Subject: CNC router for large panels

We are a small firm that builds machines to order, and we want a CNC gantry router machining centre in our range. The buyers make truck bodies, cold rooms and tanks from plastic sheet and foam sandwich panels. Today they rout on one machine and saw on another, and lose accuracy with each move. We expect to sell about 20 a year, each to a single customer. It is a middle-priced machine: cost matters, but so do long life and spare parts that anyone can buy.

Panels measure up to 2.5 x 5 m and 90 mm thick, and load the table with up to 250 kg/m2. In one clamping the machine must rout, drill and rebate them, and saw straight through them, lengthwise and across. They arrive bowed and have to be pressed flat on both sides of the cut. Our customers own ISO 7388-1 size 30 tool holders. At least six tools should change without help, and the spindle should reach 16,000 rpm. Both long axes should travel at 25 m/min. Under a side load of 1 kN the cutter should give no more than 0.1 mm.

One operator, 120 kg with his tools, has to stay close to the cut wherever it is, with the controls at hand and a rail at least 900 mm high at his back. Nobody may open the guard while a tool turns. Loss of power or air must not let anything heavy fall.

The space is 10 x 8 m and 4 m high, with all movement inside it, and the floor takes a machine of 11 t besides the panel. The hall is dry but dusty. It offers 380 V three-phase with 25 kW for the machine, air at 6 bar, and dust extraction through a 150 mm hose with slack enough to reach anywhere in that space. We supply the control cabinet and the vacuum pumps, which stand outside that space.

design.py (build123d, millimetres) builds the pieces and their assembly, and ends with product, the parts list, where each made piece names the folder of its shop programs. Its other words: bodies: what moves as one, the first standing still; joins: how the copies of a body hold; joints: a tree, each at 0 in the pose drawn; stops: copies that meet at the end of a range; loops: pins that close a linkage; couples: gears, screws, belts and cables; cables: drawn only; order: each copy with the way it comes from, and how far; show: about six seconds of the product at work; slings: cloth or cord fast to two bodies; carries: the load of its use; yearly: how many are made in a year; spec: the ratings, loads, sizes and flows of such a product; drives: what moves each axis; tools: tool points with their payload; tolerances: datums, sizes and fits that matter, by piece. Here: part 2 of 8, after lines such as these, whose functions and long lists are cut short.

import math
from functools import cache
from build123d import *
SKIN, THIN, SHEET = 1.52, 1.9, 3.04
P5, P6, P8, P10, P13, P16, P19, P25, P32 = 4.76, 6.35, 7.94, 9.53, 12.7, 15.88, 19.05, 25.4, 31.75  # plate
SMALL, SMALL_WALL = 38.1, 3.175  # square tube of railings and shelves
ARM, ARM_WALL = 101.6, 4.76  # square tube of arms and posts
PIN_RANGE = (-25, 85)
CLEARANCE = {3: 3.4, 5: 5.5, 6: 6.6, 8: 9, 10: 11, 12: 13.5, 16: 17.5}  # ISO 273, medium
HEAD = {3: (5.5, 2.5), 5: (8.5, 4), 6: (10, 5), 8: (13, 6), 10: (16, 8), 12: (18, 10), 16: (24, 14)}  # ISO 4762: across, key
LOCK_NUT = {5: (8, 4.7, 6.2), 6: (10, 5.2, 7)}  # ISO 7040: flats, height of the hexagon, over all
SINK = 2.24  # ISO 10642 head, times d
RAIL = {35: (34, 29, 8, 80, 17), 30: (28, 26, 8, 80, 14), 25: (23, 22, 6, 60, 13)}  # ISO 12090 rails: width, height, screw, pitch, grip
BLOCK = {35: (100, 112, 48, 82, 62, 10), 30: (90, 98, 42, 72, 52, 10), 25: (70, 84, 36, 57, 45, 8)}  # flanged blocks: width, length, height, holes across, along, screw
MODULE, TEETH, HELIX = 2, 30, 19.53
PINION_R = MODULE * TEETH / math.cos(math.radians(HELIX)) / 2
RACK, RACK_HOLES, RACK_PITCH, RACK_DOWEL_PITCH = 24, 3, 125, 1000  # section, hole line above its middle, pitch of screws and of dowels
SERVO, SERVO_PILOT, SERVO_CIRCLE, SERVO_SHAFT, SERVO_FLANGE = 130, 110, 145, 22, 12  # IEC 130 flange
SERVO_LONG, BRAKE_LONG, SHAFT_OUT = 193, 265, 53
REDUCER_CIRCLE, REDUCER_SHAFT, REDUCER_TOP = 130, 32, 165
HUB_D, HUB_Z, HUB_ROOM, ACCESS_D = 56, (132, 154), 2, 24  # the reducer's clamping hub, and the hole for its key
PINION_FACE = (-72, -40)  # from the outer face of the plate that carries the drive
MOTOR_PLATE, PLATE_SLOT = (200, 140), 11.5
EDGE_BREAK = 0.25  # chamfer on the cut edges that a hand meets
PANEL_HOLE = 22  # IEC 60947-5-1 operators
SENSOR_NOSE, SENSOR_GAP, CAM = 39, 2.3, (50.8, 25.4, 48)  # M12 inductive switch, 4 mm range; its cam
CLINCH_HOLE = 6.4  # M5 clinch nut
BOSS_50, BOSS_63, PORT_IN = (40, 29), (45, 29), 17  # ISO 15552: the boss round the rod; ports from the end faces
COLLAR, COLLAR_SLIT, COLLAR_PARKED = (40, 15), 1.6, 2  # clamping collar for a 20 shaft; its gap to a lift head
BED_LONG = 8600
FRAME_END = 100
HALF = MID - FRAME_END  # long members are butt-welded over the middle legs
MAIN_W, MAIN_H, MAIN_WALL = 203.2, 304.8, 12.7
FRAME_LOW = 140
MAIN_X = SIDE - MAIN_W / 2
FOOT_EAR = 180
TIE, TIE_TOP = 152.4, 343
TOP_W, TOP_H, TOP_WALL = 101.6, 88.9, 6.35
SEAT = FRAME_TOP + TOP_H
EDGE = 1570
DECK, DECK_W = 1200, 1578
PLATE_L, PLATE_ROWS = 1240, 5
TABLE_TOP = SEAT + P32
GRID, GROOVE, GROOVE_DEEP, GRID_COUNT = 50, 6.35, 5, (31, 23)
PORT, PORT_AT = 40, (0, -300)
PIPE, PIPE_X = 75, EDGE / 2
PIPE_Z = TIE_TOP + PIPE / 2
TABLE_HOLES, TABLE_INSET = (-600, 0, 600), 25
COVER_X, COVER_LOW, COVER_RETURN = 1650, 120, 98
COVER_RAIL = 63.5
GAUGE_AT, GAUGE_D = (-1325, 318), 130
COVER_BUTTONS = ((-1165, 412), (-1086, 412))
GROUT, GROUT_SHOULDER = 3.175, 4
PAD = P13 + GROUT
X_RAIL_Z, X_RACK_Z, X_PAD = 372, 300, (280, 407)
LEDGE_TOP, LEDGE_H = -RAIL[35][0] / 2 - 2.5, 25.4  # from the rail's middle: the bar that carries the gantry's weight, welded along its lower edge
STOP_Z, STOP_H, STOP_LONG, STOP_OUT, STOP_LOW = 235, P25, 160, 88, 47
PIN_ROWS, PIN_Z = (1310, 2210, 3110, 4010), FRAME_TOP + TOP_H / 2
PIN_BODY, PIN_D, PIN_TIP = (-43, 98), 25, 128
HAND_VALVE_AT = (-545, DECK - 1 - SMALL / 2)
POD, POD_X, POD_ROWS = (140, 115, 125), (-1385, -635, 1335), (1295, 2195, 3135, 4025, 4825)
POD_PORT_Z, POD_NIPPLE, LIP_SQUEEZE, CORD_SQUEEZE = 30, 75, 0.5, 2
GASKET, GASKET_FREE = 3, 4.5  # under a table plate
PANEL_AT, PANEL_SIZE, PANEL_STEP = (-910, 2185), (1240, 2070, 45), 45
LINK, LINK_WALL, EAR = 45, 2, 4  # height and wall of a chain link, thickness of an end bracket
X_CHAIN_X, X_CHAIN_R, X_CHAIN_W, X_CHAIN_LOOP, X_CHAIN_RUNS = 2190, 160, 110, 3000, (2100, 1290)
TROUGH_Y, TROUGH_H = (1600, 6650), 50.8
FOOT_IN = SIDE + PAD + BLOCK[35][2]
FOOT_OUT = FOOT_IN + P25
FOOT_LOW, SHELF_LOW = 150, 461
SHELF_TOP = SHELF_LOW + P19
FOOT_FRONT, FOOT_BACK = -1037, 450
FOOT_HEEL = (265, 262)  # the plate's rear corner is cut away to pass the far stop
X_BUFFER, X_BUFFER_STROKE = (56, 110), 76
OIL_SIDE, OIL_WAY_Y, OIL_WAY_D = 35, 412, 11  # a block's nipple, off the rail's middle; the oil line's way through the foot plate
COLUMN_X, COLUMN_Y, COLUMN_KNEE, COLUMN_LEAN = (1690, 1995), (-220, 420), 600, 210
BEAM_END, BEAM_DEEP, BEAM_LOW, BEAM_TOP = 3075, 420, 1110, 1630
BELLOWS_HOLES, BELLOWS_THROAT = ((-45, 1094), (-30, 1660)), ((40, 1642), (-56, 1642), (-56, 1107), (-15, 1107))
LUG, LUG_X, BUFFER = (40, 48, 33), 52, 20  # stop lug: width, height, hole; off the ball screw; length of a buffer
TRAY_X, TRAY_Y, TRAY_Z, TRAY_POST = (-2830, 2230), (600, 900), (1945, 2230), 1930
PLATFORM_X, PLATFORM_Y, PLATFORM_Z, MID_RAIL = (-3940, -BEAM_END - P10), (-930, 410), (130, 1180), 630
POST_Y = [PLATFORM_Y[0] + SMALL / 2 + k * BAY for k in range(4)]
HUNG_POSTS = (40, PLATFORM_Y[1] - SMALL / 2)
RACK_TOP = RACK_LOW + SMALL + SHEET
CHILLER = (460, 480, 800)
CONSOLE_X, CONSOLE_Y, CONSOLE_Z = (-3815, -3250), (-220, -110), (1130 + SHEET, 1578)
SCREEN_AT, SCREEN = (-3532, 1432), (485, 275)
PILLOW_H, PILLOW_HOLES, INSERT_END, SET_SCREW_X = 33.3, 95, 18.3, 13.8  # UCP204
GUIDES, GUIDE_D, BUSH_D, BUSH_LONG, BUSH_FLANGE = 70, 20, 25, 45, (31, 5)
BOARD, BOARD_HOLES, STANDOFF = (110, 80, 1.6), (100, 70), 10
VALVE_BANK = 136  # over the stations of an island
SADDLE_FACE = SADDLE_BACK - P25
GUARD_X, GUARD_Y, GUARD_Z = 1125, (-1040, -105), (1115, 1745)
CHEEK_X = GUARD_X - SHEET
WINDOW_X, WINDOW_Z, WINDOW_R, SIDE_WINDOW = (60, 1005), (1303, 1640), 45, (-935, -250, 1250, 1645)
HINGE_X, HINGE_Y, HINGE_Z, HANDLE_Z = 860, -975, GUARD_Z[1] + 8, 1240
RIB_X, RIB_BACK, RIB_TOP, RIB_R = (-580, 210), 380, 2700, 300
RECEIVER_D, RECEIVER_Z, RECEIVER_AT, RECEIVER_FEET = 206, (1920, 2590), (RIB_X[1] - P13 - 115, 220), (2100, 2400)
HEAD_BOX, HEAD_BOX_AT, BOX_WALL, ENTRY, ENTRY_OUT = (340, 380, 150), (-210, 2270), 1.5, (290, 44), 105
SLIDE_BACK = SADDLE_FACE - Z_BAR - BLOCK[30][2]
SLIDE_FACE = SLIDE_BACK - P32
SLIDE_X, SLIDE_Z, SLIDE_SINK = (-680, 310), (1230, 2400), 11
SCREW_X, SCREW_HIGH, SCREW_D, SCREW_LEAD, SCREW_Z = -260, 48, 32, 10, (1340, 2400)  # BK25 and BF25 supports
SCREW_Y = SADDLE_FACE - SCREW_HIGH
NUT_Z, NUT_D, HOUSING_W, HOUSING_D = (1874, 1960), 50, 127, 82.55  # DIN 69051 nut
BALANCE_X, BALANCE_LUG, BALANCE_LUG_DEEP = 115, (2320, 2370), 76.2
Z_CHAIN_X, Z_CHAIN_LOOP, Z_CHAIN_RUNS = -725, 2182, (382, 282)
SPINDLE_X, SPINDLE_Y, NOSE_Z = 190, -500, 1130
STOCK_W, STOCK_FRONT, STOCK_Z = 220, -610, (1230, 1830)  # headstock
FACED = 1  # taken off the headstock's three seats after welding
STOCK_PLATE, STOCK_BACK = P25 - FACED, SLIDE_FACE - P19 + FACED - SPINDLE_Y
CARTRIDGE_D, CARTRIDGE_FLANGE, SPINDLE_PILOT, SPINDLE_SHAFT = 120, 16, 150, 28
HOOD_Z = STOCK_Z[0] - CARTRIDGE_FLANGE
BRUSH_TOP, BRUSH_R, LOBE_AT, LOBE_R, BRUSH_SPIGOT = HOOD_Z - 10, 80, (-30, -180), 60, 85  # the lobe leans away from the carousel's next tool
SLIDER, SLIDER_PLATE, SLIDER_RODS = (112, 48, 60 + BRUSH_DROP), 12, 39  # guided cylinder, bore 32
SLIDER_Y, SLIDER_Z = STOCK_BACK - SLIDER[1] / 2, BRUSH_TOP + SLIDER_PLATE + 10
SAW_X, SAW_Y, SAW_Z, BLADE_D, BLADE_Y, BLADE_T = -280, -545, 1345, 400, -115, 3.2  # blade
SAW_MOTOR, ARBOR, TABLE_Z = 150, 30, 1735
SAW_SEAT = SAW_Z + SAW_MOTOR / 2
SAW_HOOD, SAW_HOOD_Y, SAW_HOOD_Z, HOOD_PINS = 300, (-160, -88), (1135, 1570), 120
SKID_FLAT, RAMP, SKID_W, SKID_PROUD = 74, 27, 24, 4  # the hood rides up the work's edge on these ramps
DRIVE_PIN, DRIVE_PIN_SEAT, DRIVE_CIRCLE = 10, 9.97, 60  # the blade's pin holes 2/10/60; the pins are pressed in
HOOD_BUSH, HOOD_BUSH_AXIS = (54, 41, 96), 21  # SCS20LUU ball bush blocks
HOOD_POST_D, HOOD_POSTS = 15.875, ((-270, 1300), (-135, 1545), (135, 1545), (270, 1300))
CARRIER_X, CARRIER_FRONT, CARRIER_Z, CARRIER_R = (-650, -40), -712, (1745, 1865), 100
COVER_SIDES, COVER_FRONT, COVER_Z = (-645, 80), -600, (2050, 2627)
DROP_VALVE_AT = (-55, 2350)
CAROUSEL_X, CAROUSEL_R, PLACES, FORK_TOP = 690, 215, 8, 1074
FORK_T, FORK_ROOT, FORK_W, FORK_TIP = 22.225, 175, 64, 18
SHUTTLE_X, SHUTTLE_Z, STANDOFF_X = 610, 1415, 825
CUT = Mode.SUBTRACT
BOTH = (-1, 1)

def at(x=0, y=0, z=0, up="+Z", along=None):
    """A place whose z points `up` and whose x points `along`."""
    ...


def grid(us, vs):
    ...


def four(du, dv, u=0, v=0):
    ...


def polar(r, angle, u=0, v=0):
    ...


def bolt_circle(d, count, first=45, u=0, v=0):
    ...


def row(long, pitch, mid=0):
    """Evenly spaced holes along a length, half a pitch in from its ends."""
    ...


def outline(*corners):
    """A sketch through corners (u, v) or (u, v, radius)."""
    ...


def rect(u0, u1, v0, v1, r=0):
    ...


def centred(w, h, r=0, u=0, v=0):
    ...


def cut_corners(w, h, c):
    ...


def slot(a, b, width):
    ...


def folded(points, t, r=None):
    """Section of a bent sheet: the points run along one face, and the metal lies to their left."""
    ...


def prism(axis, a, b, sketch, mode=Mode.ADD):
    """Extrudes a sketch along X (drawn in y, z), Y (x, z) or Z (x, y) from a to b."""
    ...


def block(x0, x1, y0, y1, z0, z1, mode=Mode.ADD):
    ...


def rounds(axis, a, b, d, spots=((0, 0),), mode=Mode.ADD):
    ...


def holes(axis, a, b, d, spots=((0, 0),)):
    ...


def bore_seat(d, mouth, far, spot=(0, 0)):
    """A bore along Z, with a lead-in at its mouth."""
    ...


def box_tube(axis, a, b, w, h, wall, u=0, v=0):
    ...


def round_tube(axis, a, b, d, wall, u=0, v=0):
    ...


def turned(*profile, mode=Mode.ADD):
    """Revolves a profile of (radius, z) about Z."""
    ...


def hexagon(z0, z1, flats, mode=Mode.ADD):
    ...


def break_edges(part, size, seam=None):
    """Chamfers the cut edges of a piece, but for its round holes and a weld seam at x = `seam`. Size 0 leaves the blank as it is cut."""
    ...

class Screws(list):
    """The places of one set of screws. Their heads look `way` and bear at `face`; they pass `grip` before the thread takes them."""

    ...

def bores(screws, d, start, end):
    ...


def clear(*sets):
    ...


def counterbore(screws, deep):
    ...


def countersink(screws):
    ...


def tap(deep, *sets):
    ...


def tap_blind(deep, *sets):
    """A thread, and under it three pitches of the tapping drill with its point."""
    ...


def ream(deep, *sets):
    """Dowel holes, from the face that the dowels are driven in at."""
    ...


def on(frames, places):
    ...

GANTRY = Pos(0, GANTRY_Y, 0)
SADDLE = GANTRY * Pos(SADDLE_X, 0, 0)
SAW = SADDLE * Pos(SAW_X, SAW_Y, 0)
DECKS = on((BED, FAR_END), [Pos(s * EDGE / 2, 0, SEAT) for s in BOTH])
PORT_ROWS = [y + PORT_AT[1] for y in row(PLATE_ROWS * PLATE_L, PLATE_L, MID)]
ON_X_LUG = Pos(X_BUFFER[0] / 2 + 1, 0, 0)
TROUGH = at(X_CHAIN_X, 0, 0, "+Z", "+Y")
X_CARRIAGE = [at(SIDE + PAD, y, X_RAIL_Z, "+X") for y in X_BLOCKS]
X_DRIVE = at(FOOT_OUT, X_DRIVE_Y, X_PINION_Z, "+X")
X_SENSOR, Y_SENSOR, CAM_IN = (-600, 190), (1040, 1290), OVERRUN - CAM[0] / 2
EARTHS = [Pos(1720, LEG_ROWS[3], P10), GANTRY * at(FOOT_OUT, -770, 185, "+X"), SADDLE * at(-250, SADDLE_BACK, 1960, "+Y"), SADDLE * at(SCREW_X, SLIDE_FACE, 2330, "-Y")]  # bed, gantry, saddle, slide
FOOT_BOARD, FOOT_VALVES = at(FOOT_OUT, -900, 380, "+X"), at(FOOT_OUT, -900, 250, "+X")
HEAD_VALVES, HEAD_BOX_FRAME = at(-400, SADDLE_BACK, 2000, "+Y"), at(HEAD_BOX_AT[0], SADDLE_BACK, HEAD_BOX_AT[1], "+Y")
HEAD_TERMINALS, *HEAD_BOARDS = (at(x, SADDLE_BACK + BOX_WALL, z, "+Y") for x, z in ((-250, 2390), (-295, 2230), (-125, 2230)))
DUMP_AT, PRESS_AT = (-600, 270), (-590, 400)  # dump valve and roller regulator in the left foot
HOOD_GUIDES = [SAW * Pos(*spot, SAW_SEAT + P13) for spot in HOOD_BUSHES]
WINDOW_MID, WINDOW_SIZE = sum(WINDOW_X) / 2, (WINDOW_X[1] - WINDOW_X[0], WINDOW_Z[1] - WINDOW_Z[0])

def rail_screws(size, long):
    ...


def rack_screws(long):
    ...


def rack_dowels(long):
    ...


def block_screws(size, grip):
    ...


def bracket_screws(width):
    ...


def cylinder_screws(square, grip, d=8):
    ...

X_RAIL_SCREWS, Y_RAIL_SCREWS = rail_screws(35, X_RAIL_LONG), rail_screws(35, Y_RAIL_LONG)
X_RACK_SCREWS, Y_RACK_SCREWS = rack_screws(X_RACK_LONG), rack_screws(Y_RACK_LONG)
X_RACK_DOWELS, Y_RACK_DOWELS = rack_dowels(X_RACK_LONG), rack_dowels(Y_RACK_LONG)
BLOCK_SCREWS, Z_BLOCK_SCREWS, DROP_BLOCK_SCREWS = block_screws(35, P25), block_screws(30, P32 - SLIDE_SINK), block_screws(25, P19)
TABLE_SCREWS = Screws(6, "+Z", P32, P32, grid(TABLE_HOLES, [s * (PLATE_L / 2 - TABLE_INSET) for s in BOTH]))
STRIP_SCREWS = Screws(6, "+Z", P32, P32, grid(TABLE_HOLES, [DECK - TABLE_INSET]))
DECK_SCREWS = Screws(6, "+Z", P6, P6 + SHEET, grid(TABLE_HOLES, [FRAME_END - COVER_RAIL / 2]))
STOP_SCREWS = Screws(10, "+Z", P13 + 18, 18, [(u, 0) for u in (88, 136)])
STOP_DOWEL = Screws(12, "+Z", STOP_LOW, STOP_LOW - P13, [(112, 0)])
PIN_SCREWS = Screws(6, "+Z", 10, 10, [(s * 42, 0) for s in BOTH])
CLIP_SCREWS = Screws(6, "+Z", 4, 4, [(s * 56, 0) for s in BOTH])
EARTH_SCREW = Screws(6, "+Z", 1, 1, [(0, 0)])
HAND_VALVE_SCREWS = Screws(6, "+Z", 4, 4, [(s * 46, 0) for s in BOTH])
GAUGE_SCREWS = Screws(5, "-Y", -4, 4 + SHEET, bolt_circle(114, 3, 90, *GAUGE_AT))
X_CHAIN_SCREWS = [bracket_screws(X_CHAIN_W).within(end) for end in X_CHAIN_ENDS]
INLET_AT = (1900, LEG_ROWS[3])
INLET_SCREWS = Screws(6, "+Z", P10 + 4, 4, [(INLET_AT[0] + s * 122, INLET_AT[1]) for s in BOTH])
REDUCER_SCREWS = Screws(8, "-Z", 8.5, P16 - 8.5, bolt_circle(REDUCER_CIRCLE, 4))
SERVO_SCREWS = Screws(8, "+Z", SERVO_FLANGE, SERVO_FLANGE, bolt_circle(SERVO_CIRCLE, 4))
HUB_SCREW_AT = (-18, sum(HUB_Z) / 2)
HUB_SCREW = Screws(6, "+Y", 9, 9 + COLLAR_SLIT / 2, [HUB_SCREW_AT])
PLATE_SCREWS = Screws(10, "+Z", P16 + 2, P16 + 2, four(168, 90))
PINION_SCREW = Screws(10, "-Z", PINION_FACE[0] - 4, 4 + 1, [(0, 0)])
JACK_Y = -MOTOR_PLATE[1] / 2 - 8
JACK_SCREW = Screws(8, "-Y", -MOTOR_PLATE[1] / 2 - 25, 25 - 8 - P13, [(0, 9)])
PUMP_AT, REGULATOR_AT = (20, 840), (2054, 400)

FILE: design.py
PUMP_SCREWS = Screws(6, "-X", -COLUMN_X[1] - 4, 4, [(PUMP_AT[0] + s * 85, PUMP_AT[1] + 20) for s in BOTH])
BOARD_SCREWS = Screws(3, "+Z", STANDOFF + BOARD[2], BOARD[2], four(*BOARD_HOLES))
STANDOFF_STUDS = Screws(3, "+Z", 0, 0, four(*BOARD_HOLES))
ISLAND_SCREWS = Screws(6, "+Z", 4, 4, [(s * 82, 0) for s in BOTH])
DUMP_SCREWS, PRESS_SCREWS = (Screws(6, "+Z", 4, 4, [(s * u, 0) for s in BOTH]) for u in (45, 30))
HEAD_BOX_SCREWS = Screws(6, "+Z", BOX_WALL, BOX_WALL, four(HEAD_BOX[0] - 60, HEAD_BOX[1] - 60))
HEAD_LID_SCREWS = Screws(5, "+Z", HEAD_BOX[2] + BOX_WALL, BOX_WALL, four(HEAD_BOX[0] - 18, HEAD_BOX[1] - 18))
RECEIVER_SCREWS = Screws(8, "+X", RIB_X[1], P13, grid(RECEIVER_AT[1:], RECEIVER_FEET))
LIFT_SCREWS = cylinder_screws(46.5, P19)  # ISO 15552, bore 50
BALANCE_SCREWS = cylinder_screws(56.5, P25)  # ISO 15552, bore 63
DROP_SCREWS = cylinder_screws(72, P13, 10)  # ISO 21287, bore 80
FRONT_LIFT_BOLTS = Screws(10, "+Z", P19, P19, four(70, 40, 0, 205))
CHEEK_Y = 112
REAR_LIFT_BOLTS = Screws(10, "+Z", P19, P19, four(56, 2 * CHEEK_Y))
PILLOW_BOLTS = Screws(10, "+Z", P16 + 14, 14, [(0, s * PILLOW_HOLES / 2) for s in BOTH])
COLLAR_SCREW = Screws(6, "+Y", 5, 5 + COLLAR_SLIT / 2, [(15.2, COLLAR[1] / 2)])
ARM_BOLTS = Screws(8, "-X", PLATFORM_X[1] - SMALL, SMALL, grid([PLATFORM_Y[0] + SMALL / 2], (SHELF_TOP - 25, SHELF_TOP + ARM + 25)))
GATE_SCREWS = Screws(8, "-X", PLATFORM_X[1] - SMALL - P8, P8, grid(POST_Y[:1], (760, 1000)))
PLATFORM_BOLTS = Screws(8, "-X", PLATFORM_X[1] - SMALL, SMALL, grid(HUNG_POSTS[:1], (1135, 1162)) + grid(HUNG_POSTS[1:], (1135, 1162)))
CONSOLE_BOLTS = Screws(10, "+X", -BEAM_END, P10, grid([-128], (1225, 1315)))
CONSOLE_BACK_SCREWS = Screws(5, "+Y", CONSOLE_Y[1] + SKIN, SKIN, grid((CONSOLE_X[0] + 60, CONSOLE_X[1] - 60), (CONSOLE_Z[0] + 16, CONSOLE_Z[1] - 16)))
SCREEN_SCREWS = Screws(5, "+Y", CONSOLE_Y[0] + SHEET, SHEET, four(SCREEN[0] - 20, SCREEN[1] - 60, *SCREEN_AT))
TRAY_SCREWS = Screws(8, "+Z", TRAY_Z[0] + THIN, THIN, four(320, 180, 0, sum(TRAY_Y) / 2))
CHILLER_SCREWS = Screws(6, "+Z", RACK_TOP + 4, 4 + SHEET, grid((-150, 150), (-14, CHILLER[1] + 14)))
BELLOWS_FRAMES = [GANTRY * Pos(x, 0, 0) for x in (-BEAM_END, BEAM_END - P8)] + [SADDLE * Pos(x, 0, 0) for x in (-CHEEK_X - P8, CHEEK_X)]
BELLOWS_END_SCREWS = Screws(6, "+X", BEAM_END + P10, P10, BELLOWS_HOLES)
CHEEK_SCREWS = [Screws(6, way, s * (CHEEK_X - P10), P10, BELLOWS_HOLES) for s, way in ((-1, "+X"), (1, "-X"))]
GUARD_SCREWS = [Screws(6, way, s * GUARD_X, SHEET, grid([-135], (1160, 1340, 1520, 1660))) for s, way in ((-1, "-X"), (1, "+X"))]
PANE_STUDS = Screws(5, "-Z", -SHEET, SHEET + P5, grid((-400, 0, 400), [s * (WINDOW_SIZE[1] / 2 + 14) for s in BOTH]))
SIDE_PANE_AT, SIDE_PANE = (sum(SIDE_WINDOW[:2]) / 2, sum(SIDE_WINDOW[2:]) / 2), (SIDE_WINDOW[1] - SIDE_WINDOW[0], SIDE_WINDOW[3] - SIDE_WINDOW[2])
SIDE_PANES = [at(s * CHEEK_X, *SIDE_PANE_AT, way) for s, way in ((-1, "+X"), (1, "-X"))]
SIDE_PANE_STUDS = Screws(5, "-Z", -SHEET, SHEET + P5, four(560, SIDE_PANE[1] + 28))
HINGE_SCREWS = [Screws(5, "+Z", -4, grip, grid((-30, 30), [y])) for y, grip in ((22, 4), (-26, 4 + SHEET))]
HANDLE_SCREWS = Screws(6, "+Y", GUARD_Y[0] + SHEET, SHEET, grid((-170, 170), [HANDLE_Z]))
REAR_COVER_SCREWS = [Screws(6, "+Z", RIB_TOP + THIN, THIN, grid((RIB_X[0] + P13 / 2, RIB_X[1] - P13 / 2), [20])), Screws(6, "+Y", RIB_BACK + THIN, THIN, grid((RIB_X[0] + P13 / 2, RIB_X[1] - P13 / 2), (1860, 2320)))]
SUPPORT_SCREWS = [Screws(10, "-Y", SADDLE_FACE - 58, 58, grid((SCREW_X - 42.5, SCREW_X + 42.5), zs)) for zs in ((SCREW_Z[1] + 10, SCREW_Z[1] + 32), (SCREW_Z[0] - 15,))]
NUT_SCREWS = Screws(8, "+Z", NUT_Z[1] + 14, 14, [polar(32.5, a, SCREW_X, SCREW_Y) for a in (45, 135, 225, 315)])
HOUSING_SCREWS = Screws(10, "-Y", SLIDE_FACE + SLIDE_SINK, P32 - SLIDE_SINK, four(92, 50, SCREW_X, sum(NUT_Z) / 2))
LUG_SCREWS = Screws(10, "+Z", P32 - SLIDE_SINK, P32 - SLIDE_SINK, [(s * 13, 0) for s in BOTH])
BALANCE_LUGS = [at(SCREW_X + s * BALANCE_X, SLIDE_BACK, sum(BALANCE_LUG) / 2, "-Y") for s in BOTH]
CHAIN_BAR_Z = Z_CHAIN_LOOP - Z_CHAIN_RUNS[1] + 20
CHAIN_BAR_SCREWS = Screws(8, "-Y", SLIDE_FACE - P25, P25, grid((-648, -620), [CHAIN_BAR_Z]))
STOCK_SCREWS = Screws(12, "-Y", SPINDLE_Y + STOCK_BACK, P19 - FACED, grid((SPINDLE_X - 66, SPINDLE_X + 66), (1320, 1520, 1750)))
STOCK_DOWELS = Screws(10, "-Y", SPINDLE_Y + STOCK_BACK, P19 - FACED, [(SPINDLE_X - 66, 1420), (SPINDLE_X + 66, 1610)])
SLIDER_SCREWS = Screws(6, "-Y", STOCK_BACK - SLIDER[1], SLIDER[1], four(42, 48, 0, SLIDER_Z + 74))
BRUSH_SCREWS = Screws(8, "-Z", BRUSH_TOP - P6, P6, four(96, 30, 0, SLIDER_Y))
STOCK_COVER_SCREWS = Screws(6, "-Y", STOCK_FRONT - SPINDLE_Y - SHEET, SHEET, four(STOCK_W - P13, 440, 0, sum(STOCK_Z) / 2))
CARTRIDGE_SCREWS = Screws(8, "-Z", HOOD_Z, CARTRIDGE_FLANGE, bolt_circle(142, 6, 0))
SPINDLE_MOTOR_SCREWS = Screws(12, "+Z", STOCK_Z[1] + 18, 18, bolt_circle(228, 4))
HEAD_COVER_SCREWS = Screws(8, "-Y", SLIDE_FACE - P5, P5, grid((COVER_SIDES[0] - 21, COVER_SIDES[1] + 21), (2090, 2200, 2370)))
DROP_VALVE_SCREWS = Screws(6, "-Y", COVER_FRONT - 4, 4 + P5, [(DROP_VALVE_AT[0], DROP_VALVE_AT[1] + s * 61) for s in BOTH])
ROTARY_SCREWS = Screws(8, "+Z", CARRIER_Z[0] + P19 + 12, 12, four(210, 90, SAW_X, SAW_Y))
POST_SCREWS = Screws(8, "-Z", TABLE_Z - P13, P13, bolt_circle(112, 4))
POST_DOWELS = Screws(8, "-Z", TABLE_Z - P13, P13, bolt_circle(112, 2, 0))
DRIVE_PINS = bolt_circle(DRIVE_CIRCLE, 2, 90)
BUSH_BLOCK_SCREWS = Screws(6, "-Y", -HOOD_BUSH_AXIS - SHEET, SHEET, four(40, 70, 0, HOOD_BUSH[2] / 2))
HOOD_BUSH_SCREWS = [BUSH_BLOCK_SCREWS.within(SAW.inverse() * guide) for guide in HOOD_GUIDES]
HOOD_COVER_SCREWS = Screws(6, "-Y", SAW_HOOD_Y[0] - SHEET, SHEET, HOOD_POSTS)
SKID_HOLES = [(s * x, z) for s in BOTH for x, z in ((40, SAW_HOOD_Z[0] + 14), polar(14, 90 + RAMP, *polar(190, RAMP, SKID_FLAT, SAW_HOOD_Z[0])))]
SKID_SCREWS = [Screws(5, "-Y", SAW_HOOD_Y[1] - SHEET, SHEET, SKID_HOLES), Screws(5, "+Y", SAW_HOOD_Y[0], SHEET, SKID_HOLES)]  # back, front
SAW_MOTOR_SCREWS = Screws(10, "+Z", SAW_SEAT + P13, P13, four(116, 160, 0, 80))
SHUTTLE_SCREWS = Screws(10, "-Y", SPINDLE_Y - 32 + 14, 50, four(80, 60, STANDOFF_X, SHUTTLE_Z))
HANGER_SCREWS = Screws(8, "-X", SHUTTLE_X - P13, P13, four(36, 110, SPINDLE_Y, SHUTTLE_Z))
INDEXER_SCREWS = Screws(8, "-X", SHUTTLE_X - P13, P13, four(70, 70, SPINDLE_Y, 1245))
DISC_SCREWS = Screws(6, "-Z", FORK_TOP, P10, bolt_circle(60, 4))
FORK_SCREWS = Screws(6, "-Z", FORK_TOP - FORK_T, FORK_T, grid([145], (-16, 16)))


# ================================================================ standard and bought parts of several places
@cache
def make_cap_screw(d, length):  # ISO 4762
    across_head, key = HEAD[d]
    with BuildPart() as part:
        turned((0, -length), (d / 2, -length), (d / 2, 0), (across_head / 2, 0), (across_head / 2, d), (0, d))
        hexagon(0.45 * d, d, key, CUT)
    return part.part


@cache
def make_button_screw(d, length):  # ISO 7380
    r, high, key = {5: (4.75, 2.75, 3), 6: (5.25, 3.3, 4)}[d]
    with BuildPart() as part:
        turned((0, -length), (d / 2, -length), (d / 2, 0), (r, 0), (r, 0.15 * high), (0.9 * r, 0.4 * high), (0.5 * r, high), (0, high))
        hexagon(0.3 * high, high, key, CUT)
    return part.part


@cache
def make_sunk_screw(d, length):  # ISO 10642
    with BuildPart() as part:
        turned((0, -length), (d / 2, -length), (d / 2, -(SINK - 1) * d / 2), (SINK * d / 2, 0), (0, 0))
        hexagon(-0.4 * d, 0, 4, CUT)
    return part.part


@cache
def make_nut(d, flats, high):
    with BuildPart() as part:
        hexagon(0, high, flats)
        holes("Z", 0, high, d)
    return part.part


@cache
def make_lock_nut(d):  # ISO 7040
    with BuildPart() as part:
        flats, high, top = LOCK_NUT[d]
        hexagon(0, high, flats)
        turned((0, high), (0.47 * flats, high), (0.4 * flats, top), (0, top))
        holes("Z", 0, top, d)
    return part.part


@cache
def make_clinch_nut():  # M5
    with BuildPart() as part:
        round_tube("Z", -0.9, 0, CLINCH_HOLE, (CLINCH_HOLE - 5) / 2)
        round_tube("Z", 0, 2, 8.7, (8.7 - 5) / 2)
    return part.part


@cache
def make_stud():  # M5 x 15, flush head
    with BuildPart() as part:
        turned((0, 0), (2.5, 0), (2.5, 14.4), (1.9, 15), (0, 15))
    return part.part


@cache
def make_ring(bore, outside, high):
    with BuildPart() as part:
        round_tube("Z", 0, high, outside, (outside - bore) / 2)
    return part.part


@cache
def make_dowel(d, long):  # ISO 2338
    with BuildPart() as part:
        turned((0, 0), (0.4 * d, 0), (d / 2, 0.1 * d), (d / 2, long - 0.1 * d), (0.4 * d, long), (0, long))
    return part.part


@cache
def make_collar():
    with BuildPart() as part:
        round_tube("Z", 0, COLLAR[1], COLLAR[0], (COLLAR[0] - GUIDE_D) / 2)
        block(0, COLLAR[0], -COLLAR_SLIT / 2, COLLAR_SLIT / 2, 0, COLLAR[1], CUT)
        counterbore(COLLAR_SCREW, 15)
        tap(15, COLLAR_SCREW)
    return part.part


def poured(long, span, shoulder, screws):
    """An epoxy seat under z = 0, with the shoulder that its rail or rack is pushed against."""
    block(-long / 2, long / 2, *span, -GROUT, 0)
    block(-long / 2, long / 2, *shoulder, 0, GROUT_SHOULDER)
    bores(screws, CLEARANCE[screws.d], screws.grip, screws.grip + GROUT)


def key(shaft, z0, z1, mode=Mode.ADD, play=0.0):
    """A DIN 6885 key on a shaft, or its way in a hub."""
    w, proud = {20: (6, 2), 22: (6, 2.5), 28: (8, 3), 30: (8, 3), 32: (10, 3)}[shaft]
    block(0, shaft / 2 + proud + 0.3 * (mode == CUT), (play - w) / 2, (w - play) / 2, z0, z1, mode)


def rail_section(size, play=0.0):
    w, h = RAIL[size][0] / 2 + play, RAIL[size][1]
    side = [(w, 0), (w, 0.3 * h + play), (w - 3, 0.42 * h + play), (w - 3, 0.58 * h - play), (w, 0.7 * h - play), (w, h - 2 + play), (w - 2, h + play)]
    return outline(*side, *[(-u, v) for u, v in side[::-1]])


@cache
def make_rail(size, long):
    with BuildPart() as part:
        prism("X", -long / 2, long / 2, rail_section(size))
        counterbore(rail_screws(size, long), RAIL[size][1] - RAIL[size][4])
    return part.part


@cache
def make_block(size):
    w, long, high = BLOCK[size][:3]
    with BuildPart() as part:
        side = [(0.33 * w, 7), (0.33 * w, high - 18), (w / 2, high - 18), (w / 2, high)]
        prism("X", -long / 2, long / 2, outline(*side, *[(-u, v) for u, v in side[::-1]]))
        prism("X", -long / 2, long / 2, rail_section(size, 0.04), CUT)
        tap(18, block_screws(size, 0))
    return part.part


@cache
def make_rack(long):  # drawn without its teeth, up to the pinion's tips
    with BuildPart() as part:
        block(-long / 2, long / 2, 2 * MODULE + 0.05 - RACK / 2, RACK / 2, 0, RACK)
        counterbore(rack_screws(long), RACK - 17)
        ream(RACK, rack_dowels(long))
    return part.part


@cache
def make_pinion():  # the helix is left off
    flank = ((-1.25 * MODULE, -4.2), (0, -2.8), (MODULE, -1.2), (MODULE, 1.2), (0, 2.8), (-1.25 * MODULE, 4.2))
    with BuildPart() as part:
        prism("Z", PINION_FACE[0], PINION_FACE[0] + 25, outline(*[polar(PINION_R + r, a + 360 * k / TEETH) for k in range(TEETH) for r, a in flank]))
        rounds("Z", *PINION_FACE, 50)
        holes("Z", *PINION_FACE, REDUCER_SHAFT)
        key(REDUCER_SHAFT, *PINION_FACE, CUT)
    return part.part


@cache
def make_motor_plate():
    with BuildPart() as part:
        prism("Z", 0, P16, centred(*MOTOR_PLATE, 8))
        bore_seat(SERVO_PILOT, P16, 0)
        for screw in PLATE_SCREWS:
            x, y, _ = screw.position
            prism("Z", 0, P16, slot((x, y - 3), (x, y + 3), PLATE_SLOT), CUT)
        counterbore(REDUCER_SCREWS, 8.5)
    return part.part


def drive_seat(frame):
    """The opening and threads that take a motor plate."""
    extrude(frame * slot((0, -3), (0, 3), SERVO_PILOT + 6), P25, dir=-frame.z_axis.direction, mode=CUT)
    tap(P25, PLATE_SCREWS.within(frame))


@cache
def make_jack_block():
    with BuildPart() as part:
        block(-22, 22, JACK_Y - P13, JACK_Y, 0, P19)
        tap(P13, JACK_SCREW)
    return part.part


@cache
def make_reducer_case():
    with BuildPart() as part:
        turned((0, -14), (SERVO_PILOT / 2 - 1, -14), (SERVO_PILOT / 2 - 0.02, -13), (SERVO_PILOT / 2 - 0.02, P16), (57, P16), (57, 112), (50, 125), (0, 125))
        prism("Z", P16, 42, cut_corners(122, 122, 8))
        prism("Z", 125, REDUCER_TOP, cut_corners(SERVO, SERVO, 6))
        turned((0, -14), (16.04, -14), (16.04, 40), (36, 40), (36, 60.2), (21.04, 60.2), (21.04, 158), (55, 158), (55, REDUCER_TOP), (0, REDUCER_TOP), mode=CUT)
        holes("Z", HUB_Z[0] - HUB_ROOM, REDUCER_TOP, HUB_D + 2 * HUB_ROOM)
        holes("Y", 0, SERVO / 2, ACCESS_D, [HUB_SCREW_AT])
        tap(20, REDUCER_SCREWS, SERVO_SCREWS.within(Pos(0, 0, REDUCER_TOP)))
    return part.part


@cache
def make_reducer_output():
    with BuildPart() as part:
        r = REDUCER_SHAFT / 2
        turned((0, PINION_FACE[0] + 1), (r - 1, PINION_FACE[0] + 1), (r, PINION_FACE[0] + 2), (r, 40.05), (35.5, 40.05), (35.5, 60.15), (0, 60.15))
        key(REDUCER_SHAFT, PINION_FACE[0] + 3, PINION_FACE[1] - 2)
        rounds("Z", PINION_FACE[1], -15, 38)
        tap(24, PINION_SCREW)
    return part.part


@cache
def make_reducer_input():
    """The sun gear's hub is slit, and freed over half its round. The motor's keyed shaft slides in by hand, and a screw draws the hub shut"""
    floor, (low, high) = REDUCER_TOP - SHAFT_OUT - 2, HUB_Z
    with BuildPart() as part:
        rounds("Z", 60.3, low, 42)
        rounds("Z", low, high, HUB_D)
        bore_seat(SERVO_SHAFT, high, floor)
        key(SERVO_SHAFT, floor, high, CUT)
        block(-HUB_D, 0, -COLLAR_SLIT / 2, COLLAR_SLIT / 2, low, high, CUT)
        block(-HUB_D, 0, -HUB_D, HUB_D, low - COLLAR_SLIT, low, CUT)
        counterbore(HUB_SCREW, 20)
        tap(25, HUB_SCREW)
    return part.part


@cache
def make_access_plug():
    r = ACCESS_D / 2
    with BuildPart() as part:
        turned((0, 0), (r - 3, 0), (r - 3, -8), (r - 1, -8), (r, -6), (r, 0), (r + 2, 0), (r + 2, 2), (r + 1, 3), (0, 3))
    return part.part


@cache
def make_servo_case(long):
    with BuildPart() as part:
        prism("Z", 0, SERVO_FLANGE, cut_corners(SERVO, SERVO, 6))
        rounds("Z", -5, 0, SERVO_PILOT - 0.04)
        prism("Z", SERVO_FLANGE, long - 28, cut_corners(SERVO, SERVO, 42))
        rounds("Z", long - 28, long, 92)
        rounds("Y", 40, SERVO / 2 + 28, 30, [(0, long - 75)])  # power and brake socket
        rounds("Y", 40, SERVO / 2 + 10, 22, [(0, long - 14)])  # encoder socket
        turned((0, -5), (11.04, -5), (11.04, 20), (38.5, 20), (38.5, long - 45), (0, long - 45), mode=CUT)
        clear(SERVO_SCREWS)
    return part.part


@cache
def make_servo_rotor(long):
    with BuildPart() as part:
        turned((0, -SHAFT_OUT), (10, -SHAFT_OUT), (SERVO_SHAFT / 2, 1 - SHAFT_OUT), (SERVO_SHAFT / 2, 20.05), (38, 20.05), (38, long - 45.05), (0, long - 45.05))
        key(SERVO_SHAFT, 3 - SHAFT_OUT, -12)
    return part.part


@cache
def make_cylinder(side, long, rod, square, boss=None, screw=8):
    """An air cylinder whose front face lies on z = 0."""
    with BuildPart() as part:
        prism("Z", -long, 0, centred(side, side, 5))
        prism("Z", 2 * PORT_IN - long, -2 * PORT_IN, centred(side + 2, side + 2), CUT)
        rounds("Z", 2 * PORT_IN - long, -2 * PORT_IN, side - 8)
        rounds("Z", 2 * PORT_IN - long, -2 * PORT_IN, 10, four(square, square))
        rounds("X", -side / 2 - 8, -side / 2, 14, grid([0], (PORT_IN - long, -PORT_IN)))  # ports
        if boss:
            rounds("Z", 0, boss[1], boss[0])
        holes("Z", 15 - long, long, rod + 0.08)
        tap(22, cylinder_screws(square, 0, screw))
    return part.part


@cache
def make_rod(d, long, stud, stud_long):
    with BuildPart() as part:
        turned((0, -long), (d / 2 - 1, -long), (d / 2, 1 - long), (d / 2, 0), (stud / 2, 0), (stud / 2, stud_long), (0, stud_long))
    return part.part


@cache
def make_stop_lug():
    with BuildPart() as part:
        block(0, LUG[1], -LUG[0] / 2, LUG[0] / 2, -P13, 0)
        holes("Z", -P13, 0, 12, [(LUG[2], 0)])
    return part.part


@cache
def make_buffer():
    with BuildPart() as part:
        turned((0, -12), (6, -12), (6, 0), (14, 0), (14, BUFFER - 4), (11, BUFFER), (0, BUFFER))
    return part.part


@cache
def make_buffer_lug():
    with BuildPart() as part:
        block(0, X_BUFFER[0], -X_BUFFER[0] / 2, X_BUFFER[0] / 2, -P25, 0)
        holes("Z", -P25, 0, 12, [(ON_X_LUG.position.X, 0)])
    return part.part


@cache
def make_x_buffer():
    r, long = X_BUFFER[0] / 2, X_BUFFER[1]
    with BuildPart() as part:
        turned((0, -20), (6, -20), (6, 0), (r, 0), (r, long - 3), (r - 3, long), (0, long))
    return part.part


@cache
def make_limit_cam():
    with BuildPart() as part:
        prism("Z", 0, CAM[2], centred(*CAM[:2]))
    return part.part


@cache
def make_earth_lug():
    with BuildPart() as part:
        prism("Z", 0, 1, slot((0, 0), (10, 0), 12))
        holes("Z", 0, 1, 6.4)
        rounds("X", 12, 24, 6, [(0, 3)])
    return part.part


@cache
def make_limit_switch():  # M12 inductive
    with BuildPart() as part:
        rounds("Z", -SENSOR_NOSE, 13, 12)
        hexagon(0, 4, 17)
    return part.part

@cache
def make_chain(runs, r, width):
    """An energy chain: the loop's centre stands over the origin, and both runs point along x."""
    low, bend = EAR + LINK / 2, math.pi * r
    joints = []
    for s in row(sum(runs) + bend - 70, 62, (sum(runs) + bend) / 2):
        a = min(max((s - runs[0]) / r, 0), math.pi)
        x = max(runs[0] - s, s - runs[0] - bend, 0) - r * math.sin(a)
        joints.append(Pos(x, 0, low + r - r * math.cos(a)) * Rot(0, math.degrees(a), 0))
    band = slot((0, low + r), (max(runs) + r, low + r), 2 * r + LINK) - slot((0, low + r), (max(runs) + r, low + r), 2 * r - LINK)
    band = band - rect(runs[0], max(runs) + 3 * r, -1, low + r) - rect(runs[1], max(runs) + 3 * r, low + r, low + 3 * r)
    with BuildPart() as part:
        for s in BOTH:
            prism("Y", s * width / 2, s * (width / 2 - LINK_WALL), band)
        with Locations(*on(joints, [Pos(0, 0, s * (LINK / 2 - 3)) for s in BOTH])):
            Box(26, width - LINK_WALL, LINK_WALL)
        with Locations(*on(joints, [Pos(0, s * width / 2, 0) for s in BOTH])):
            Box(12, LINK_WALL, 12, mode=CUT)
        holes("Y", -width, width, 10.2, [(runs[end] - 20, low + 2 * r * end) for end in (0, 1)])
    return part.part


@cache
def make_chain_bracket(width):
    """The chain's last link snaps over its two studs."""
    side = width / 2 + 0.05
    with BuildPart() as part:
        block(-20, 20, -width / 2 - 24, width / 2 + 24, 0, EAR)
        for s in BOTH:
            block(-20, 20, s * side, s * (side + LINK_WALL), EAR, EAR + LINK)
            rounds("Y", s * (side - 0.7), s * side, 10, [(0, EAR + LINK / 2)])
        clear(bracket_screws(width))
    return part.part


@cache
def make_operator(across_head, high):
    """A button, lamp or handwheel for a 22 mm hole."""
    with BuildPart() as part:
        turned((0, -35), (PANEL_HOLE / 2, -35), (PANEL_HOLE / 2, 0), (15, 0), (15, 5), (across_head / 2, 6), (across_head / 2, high - 3), (across_head / 2 - 3, high), (0, high))
    return part.part


@cache
def make_io_board():
    with BuildPart() as part:
        prism("Z", 0, BOARD[2], centred(*BOARD[:2], 2))
        holes("Z", 0, BOARD[2], 3.2, four(*BOARD_HOLES))
    return part.part


@cache
def make_standoff():
    with BuildPart() as part:
        hexagon(0, STANDOFF, 5.5)
        rounds("Z", -6, 0, 3)
        holes("Z", STANDOFF - 7, STANDOFF, 3)
    return part.part


@cache
def make_island(stations):  # valves or terminals on a base
    with BuildPart() as part:
        block(-92, 92, -30, 30, 0, 4)
        block(-70, 70, -30, 30, 4, 24)
        with Locations((0, 0, 44)), GridLocations(VALVE_BANK / stations, 1, stations, 1):
            Box(VALVE_BANK / stations - 2, 76, 40)
        clear(ISLAND_SCREWS)
    return part.part


@cache
def make_dump_valve():
    with BuildPart() as part:
        block(-55, 55, -25, 25, 0, 4)
        block(-35, 35, -25, 25, 4, 74)
        rounds("Z", 74, 104, 28, [(s * 18, 0) for s in BOTH])  # a coil for each channel
        rounds("Y", -70, -25, 24, [(0, 40)])  # silencer
        clear(DUMP_SCREWS)
    return part.part


@cache
def make_roller_regulator():
    with BuildPart() as part:
        block(-40, 40, -15, 15, 0, 4)
        block(-20, 20, -20, 20, 4, 44)
        rounds("Z", 44, 76, 30)
        clear(PRESS_SCREWS)
    return part.part


@cache
def make_head_box():
    w, h, deep = HEAD_BOX
    inside = HEAD_BOX_FRAME.inverse()
    with BuildPart() as part:
        prism("Z", 0, deep, centred(w, h, 3))
        prism("Z", BOX_WALL, deep, centred(w - 2 * BOX_WALL, h - 2 * BOX_WALL, BOX_WALL), CUT)
        for screw in HEAD_LID_SCREWS:
            prism("Z", deep - 16, deep, centred(16, 16, 2, screw.position.X, screw.position.Y))
        prism("Y", h / 2 - BOX_WALL, h / 2, centred(*ENTRY, 6, 0, ENTRY_OUT), CUT)
        clear(HEAD_BOX_SCREWS)
        for screws in (ISLAND_SCREWS.within(inside * HEAD_TERMINALS), *[STANDOFF_STUDS.within(inside * board) for board in HEAD_BOARDS]):
            bores(screws, CLEARANCE[screws.d], screws.grip, screws.grip + BOX_WALL)
        tap(16, HEAD_LID_SCREWS)
    return part.part


@cache
def make_head_box_lid():  # its foamed gasket is left off
    w, h, deep = HEAD_BOX
    with BuildPart() as part:
        prism("Z", deep, deep + BOX_WALL, centred(w, h, 3))
        clear(HEAD_LID_SCREWS)
    return part.part


@cache
def make_cable_entry():  # the split rubber inserts that seal and grip each cable are left off
    (w, h), wall = ENTRY, HEAD_BOX[1] / 2
    with BuildPart() as part:
        prism("Y", wall - 8, wall, centred(w, h, 6, 0, ENTRY_OUT))
        prism("Y", wall, wall + 4, centred(w + 12, h + 12, 12, 0, ENTRY_OUT))
        prism("Y", wall - 8, wall + 4, centred(w - 8, h - 8, 2, 0, ENTRY_OUT), CUT)
    return part.part


# ================================================================ bed
@cache
def make_main_tube(edge=EDGE_BREAK):
    with BuildPart() as part:
        box_tube("Y", 0, HALF, MAIN_W, MAIN_H, MAIN_WALL, 0, MAIN_H / 2)
        break_edges(part, edge)
    return part.part


@cache
def make_leg(edge=EDGE_BREAK):
    with BuildPart() as part:
        box_tube("Z", P19, FRAME_LOW, MAIN_W, MAIN_W, P10)
        break_edges(part, edge)
    return part.part


@cache
def make_side_foot(edge=EDGE_BREAK):
    w = MAIN_W / 2 + 8
    with BuildPart() as part:
        prism("Z", 0, P19, outline((-w, -w, 5), (FOOT_EAR, -w, 45), (FOOT_EAR, w, 45), (-w, w, 5)))
        holes("Z", 0, P19, 20, [(FOOT_EAR - 38, -32)])  # for a levelling screw
        holes("Z", 0, P19, 22, [(FOOT_EAR - 38, 32)])  # for an anchor
        break_edges(part, edge)
    return part.part


@cache
def make_centre_foot():
    w = MAIN_W / 2 + 8
    with BuildPart() as part:
        prism("Z", 0, P19, outline((-FOOT_EAR, -w, 20), (w, -w, 5), (w, w, 5), (-FOOT_EAR, w, 20)))
        holes("Z", 0, P19, 20, [(38 - FOOT_EAR, -70)])  # for a levelling screw
        holes("Z", 0, P19, 22, [(38 - FOOT_EAR, 70)])  # for an anchor
    return part.part


@cache
def make_tie():
    long = MAIN_X - MAIN_W
    with BuildPart() as part:
        box_tube("X", -long / 2, long / 2, TIE, TIE, P6, 0, -TIE / 2)
        tap(P6, CLIP_SCREWS.within(Pos(PIPE_X - MAIN_X / 2, 0, 0)))
    return part.part


@cache
def make_edge_tube(pins):
    with BuildPart() as part:
        box_tube("Y", 0, HALF, TOP_W, TOP_H, TOP_WALL)
        if pins:
            tap(TOP_WALL, *[PIN_SCREWS.within(at(-TOP_W / 2, y - FRAME_END, 0, "-X")) for y in PIN_ROWS])
    return part.part


@cache
def make_cross_member(tapped):
    with BuildPart() as part:
        box_tube("X", TOP_W - EDGE, EDGE - TOP_W, TOP_W, TOP_H, TOP_WALL, 0, -TOP_H / 2)
        if tapped:
            holes("Z", -TOP_WALL, 0, 6, grid([s * EDGE / 2 + x for s in BOTH for x in TABLE_HOLES], (-TABLE_INSET, TABLE_INSET)))
    return part.part


@cache
def make_cover_rail():
    with BuildPart() as part:
        box_tube("X", -EDGE, EDGE, COVER_RAIL, COVER_RAIL, P6, FRAME_END - COVER_RAIL / 2, SEAT - SHEET - COVER_RAIL / 2)
        tap(P6, *[DECK_SCREWS.within(deck) for deck in DECKS[:2]])
    return part.part


@cache
def make_x_pad():
    rack = Pos(0, X_RACK_Z - X_RAIL_Z, 0)
    with BuildPart() as part:
        block(0, HALF, X_PAD[0] - X_RAIL_Z, X_PAD[1] - X_RAIL_Z, -PAD, -GROUT)
        tap(PAD, X_RAIL_SCREWS, X_RACK_SCREWS.within(rack))
        ream(RACK + PAD, X_RACK_DOWELS.within(rack))
    return part.part


@cache
def make_x_ledge():
    with BuildPart() as part:
        block(0, HALF, LEDGE_TOP - LEDGE_H, LEDGE_TOP, -GROUT, P8 - GROUT)
    return part.part


@cache
def make_x_rail_seat():
    with BuildPart() as part:
        poured(2 * HALF, (LEDGE_TOP, X_PAD[1] - X_RAIL_Z), (LEDGE_TOP, -RAIL[35][0] / 2), X_RAIL_SCREWS)
    return part.part


@cache
def make_x_rack_seat():
    high = RACK / 2 + 8
    with BuildPart() as part:
        poured(2 * HALF, (X_PAD[0] - X_RACK_Z, high), (RACK / 2, high), X_RACK_SCREWS)
        ream(RACK + GROUT, X_RACK_DOWELS)
    return part.part


@cache
def make_stop_pad():
    with BuildPart() as part:
        prism("Z", 0, P13, rect(0, STOP_LONG, -SMALL / 2, SMALL / 2, 3))
        tap(P13, STOP_SCREWS)
        ream(STOP_LOW, STOP_DOWEL)
    return part.part


@cache
def make_stop_block():
    with BuildPart() as part:
        prism("Y", -STOP_H / 2, STOP_H / 2, outline((0, P13), (STOP_LONG, P13), (STOP_LONG, STOP_LOW, 3), (66, STOP_LOW, 10), (52, STOP_OUT, 3), (0, STOP_OUT, 3)))
        counterbore(STOP_SCREWS, STOP_LOW - P13 - STOP_SCREWS.grip)
        ream(STOP_LOW, STOP_DOWEL)
    return part.part


@cache
def make_cover(side, openings, edge=EDGE_BREAK):
    """Half an end cover; the halves are welded and ground flush."""
    plan = [(0, 0), (side * COVER_X, 0, 8), (side * COVER_X, COVER_RETURN)][::side]
    with BuildPart() as part:
        prism("Z", COVER_LOW, SEAT - 2 * SHEET - 4, folded(plan, SHEET))
        prism("X", 0, side * (COVER_X - 16), folded([(COVER_RETURN, SEAT), (0, SEAT), (0, SEAT - 40)], SHEET))
        clear(DECK_SCREWS.within(DECKS[side > 0]))
        if openings == "gauge":
            holes("Y", 0, SHEET, 101, [GAUGE_AT])
            holes("Y", 0, SHEET, PANEL_HOLE + 0.4, COVER_BUTTONS)
            clear(GAUGE_SCREWS)
        if openings == "pipe":
            holes("Y", 0, SHEET, PIPE + 10, [(side * PIPE_X, PIPE_Z)])
        break_edges(part, edge, seam=0)
    return part.part


@cache
def make_deck(side, edge=EDGE_BREAK):
    with BuildPart() as part:
        prism("Z", 0, P6, rect(-side * (EDGE / 2 - 0.5), side * (DECK_W - EDGE / 2), 2, DECK - 1, 1))
        break_edges(part, edge)
        countersink(DECK_SCREWS)
        clear(STRIP_SCREWS)
    return part.part


@cache
def make_edge_strip(valve):
    with BuildPart() as part:
        block(-EDGE / 2, EDGE / 2, DECK - 1 - SMALL, DECK - 1, P6, TABLE_TOP - SEAT)
        countersink(STRIP_SCREWS)
        if valve:
            tap_blind(14, HAND_VALVE_SCREWS.within(DECKS[0].inverse() * Pos(*HAND_VALVE_AT, TABLE_TOP)))
    return part.part


@cache
def make_table_plate():
    xs, ys = (row(n * GRID, GRID) for n in GRID_COUNT)
    field = rect(xs[0] - GROOVE / 2, xs[-1] + GROOVE / 2, ys[0] - GROOVE / 2, ys[-1] + GROOVE / 2, GROOVE / 2)
    lands = [Wire.make_polygon([(x + u, y + v) for u, v in bolt_circle((GRID - GROOVE) * math.sqrt(2), 4)]) for x, y in grid(*(row((n - 1) * GRID, GRID) for n in GRID_COUNT))]
    with BuildPart() as part:
        prism("Z", 0, P32, centred(EDGE - 0.5, PLATE_L - 0.5))
        prism("Z", P32 - GROOVE_DEEP, P32, Face(field.face().outer_wire(), lands), CUT)
        holes("Z", 0, P32, PORT, [PORT_AT])
        countersink(TABLE_SCREWS)
    return part.part


@cache
def make_vacuum_main():
    with BuildPart() as part:
        round_tube("Y", DECK + 150, BED_LONG + 40, PIPE, 3.6)
        rounds("Y", DECK + 140, DECK + 150, PIPE)
        holes("Z", 0, PIPE, PORT, [(0, y) for y in PORT_ROWS])
    return part.part


@cache
def make_zone_valve():
    top = SEAT - GASKET - PIPE_Z
    with BuildPart() as part:
        rounds("Z", PIPE / 2 - 9, top, PORT - 0.1)
        prism("Z", 70, top, centred(76, 76, 10))
        rounds("X", 38, 100, 44, [(0, 105)])
        holes("Z", 0, top, 32)
    return part.part


@cache
def make_pipe_clip():
    r = PIPE / 2
    with BuildPart() as part:
        prism("Y", -12, 12, outline((-r - 4, 0), (r + 4, 0), (r + 4, PIPE + 4, r + 3.9), (-r - 4, PIPE + 4, r + 3.9)))
        block(-66, 66, -12, 12, 0, 4)
        block(-r, r, -12, 12, 0, r, CUT)
        holes("Y", -12, 12, PIPE, [(0, r)])
        clear(CLIP_SCREWS)
    return part.part


@cache
def make_gauge():
    with BuildPart() as part:
        rounds("Y", -4, 0, GAUGE_D, [GAUGE_AT])
        rounds("Y", -12, 45, 100, [GAUGE_AT])
        rounds("Y", 45, 62, 13, [GAUGE_AT])
        holes("Y", -12, -6, 90, [GAUGE_AT])
        prism("Y", -9, -6, slot(GAUGE_AT, polar(34, -40, *GAUGE_AT), 4))
        clear(GAUGE_SCREWS)
    return part.part


@cache
def make_gauge_dial():
    with BuildPart() as part:
        rounds("Y", -8, -6, 90, [GAUGE_AT])
        prism("Y", -8, -6, slot(GAUGE_AT, polar(34, -40, *GAUGE_AT), 4.2), CUT)
        with Locations(*[at(GAUGE_AT[0], -8, GAUGE_AT[1], "-Y") * Rot(0, 0, -45 + 27 * k) * Pos(40, 0, 0) for k in range(11)]):
            Box(7, 1.5, 1, mode=CUT)
    return part.part


@cache
def make_stop_pin():
    low, high = PIN_BODY
    with BuildPart() as part:
        prism("Y", low, high, centred(64, 64, 5, 0, 32))
        block(-52, 52, -16, 16, 0, 10)
        holes("Y", low + 6, high, PIN_D + 0.08, [(0, 32)])
        for x in (-18, 18):
            block(x - 3, x + 3, low, high, 60, 64, CUT)
        clear(PIN_SCREWS)
    return part.part


@cache
def make_pin_rod():
    with BuildPart() as part:
        rounds("Y", PIN_BODY[0] + 8 - PIN_RANGE[0], PIN_TIP, PIN_D, [(0, 32)])
        chamfer(part.faces().sort_by(Axis.Y)[-1].edges(), 2)
    return part.part


@cache
def make_pod():
    w, deep, high = POD
    with BuildPart() as part:
        prism("Z", 0, high - 10, centred(w - 10, deep - 10, 8))
        prism("Z", high - 10, high, centred(w, deep, 12))
        prism("Z", high - 2, high, centred(w - 24, deep - 24, 6), CUT)
        rounds("X", 0, POD_NIPPLE, 14, [(0, POD_PORT_Z)])
        holes("Z", 0, high, 12)
        holes("X", 0, POD_NIPPLE, 7, [(0, POD_PORT_Z)])
    return part.part


@cache
def make_pod_lip():
    w, deep, high = POD
    with BuildPart() as part:
        prism("Z", high - 2, high + LIP_SQUEEZE, centred(w - 24, deep - 24, 6) - centred(w - 34, deep - 34, 1))
    return part.part


@cache
def make_sealing_cord():  # pressed into the grid round two lands, under a pod
    with BuildPart() as part:
        prism("Z", -GROOVE_DEEP, CORD_SQUEEZE, centred(2 * GRID + GROOVE, GRID + GROOVE, GROOVE / 2) - centred(2 * GRID - GROOVE, GRID - GROOVE))
    return part.part


@cache
def make_pod_valve():
    with BuildPart() as part:
        block(-52, 52, -36, 36, 0, 8)
        prism("Z", 8, 66, centred(70, 56, 4))
        turned((0, 66), (16, 66), (16, 78), (22, 80), (22, 100), (12, 112), (0, 112))
        rounds("X", -46, 46, 14, [(0, 30)])
    return part.part


@cache
def make_hand_valve():
    with BuildPart() as part:
        block(-36, 36, -18, 18, 0, 70)
        block(-54, 54, -12, 12, 0, 4)
        clear(HAND_VALVE_SCREWS)
        rounds("Y", -42, -18, 56, [(0, 36)])
        prism("Y", -58, -42, slot((0, 36), (105, 30), 26))
    return part.part


@cache
def make_port_plug():
    with BuildPart() as part:
        turned((4, -11), (PORT / 2, -11), (PORT / 2, 0), (PORT / 2 + 4, 0), (PORT / 2 + 4, 4), (8, 4), (8, 20), (4, 20))
    return part.part


@cache
def make_panel():  # the work: a sandwich panel with a rebated edge
    w, long, t = PANEL_SIZE
    with BuildPart() as part:
        prism("Z", 0, t, centred(w, long))
        prism("Z", t, 2 * t, centred(w - 2 * PANEL_STEP, long - 2 * PANEL_STEP))
    return part.part


@cache
def make_trough(edge=EDGE_BREAK):
    with BuildPart() as part:
        block(*TROUGH_Y, -MAIN_W / 2, MAIN_W / 2, 0, TROUGH_H)
        block(*TROUGH_Y, P6 - MAIN_W / 2, MAIN_W / 2 - P6, P6, TROUGH_H, CUT)
        tap(P6, X_CHAIN_SCREWS[0].within(TROUGH.inverse()))
        break_edges(part, edge)
    return part.part


@cache
def make_trough_tie(edge=EDGE_BREAK):
    with BuildPart() as part:
        block(MAIN_X + FOOT_EAR, X_CHAIN_X - MAIN_W / 2, -50, 50, 0, P10)
        tap(P10, INLET_SCREWS.within(Pos(0, -INLET_AT[1], 0)), EARTH_SCREW.within(Pos(0, -INLET_AT[1], 0) * EARTHS[0]))
        break_edges(part, edge)
    return part.part


@cache
def make_inlet():  # power, signal and air from the cabinet
    with BuildPart() as part:
        block(-134, 134, -30, 30, 0, 4)
        prism("Z", 0, 100, centred(210, 96, 8))
        rounds("Y", -70, 62, 40, grid((-66, 0, 66), [55]))
        clear(INLET_SCREWS.within(Pos(-INLET_AT[0], -INLET_AT[1], -P10)))
    return part.part


# ================================================================ columns (the right one; its plates serve the left one too)
@cache
def make_foot_plate(edge=EDGE_BREAK):
    with BuildPart() as part:
        prism("X", FOOT_IN, FOOT_OUT, outline((FOOT_FRONT, FOOT_LOW), (FOOT_HEEL[0], FOOT_LOW), (*FOOT_HEEL, 10), (FOOT_BACK, FOOT_HEEL[1]), (FOOT_BACK, SHELF_LOW), (FOOT_FRONT, SHELF_LOW)))
        clear(*[BLOCK_SCREWS.within(frame) for frame in X_CARRIAGE])
        drive_seat(X_DRIVE)
        tap(P25, ISLAND_SCREWS.within(FOOT_VALVES), STANDOFF_STUDS.within(FOOT_BOARD), EARTH_SCREW.within(GANTRY.inverse() * EARTHS[1]))
        holes("X", FOOT_IN, FOOT_OUT, 12, [X_SENSOR])
        holes("X", FOOT_IN, FOOT_OUT, OIL_WAY_D, [(OIL_WAY_Y, X_RAIL_Z + OIL_SIDE)])
        tap(P25, DUMP_SCREWS.within(at(FOOT_OUT, *DUMP_AT, "+X")), PRESS_SCREWS.within(at(FOOT_OUT, *PRESS_AT, "+X")))
        break_edges(part, edge)
    return part.part
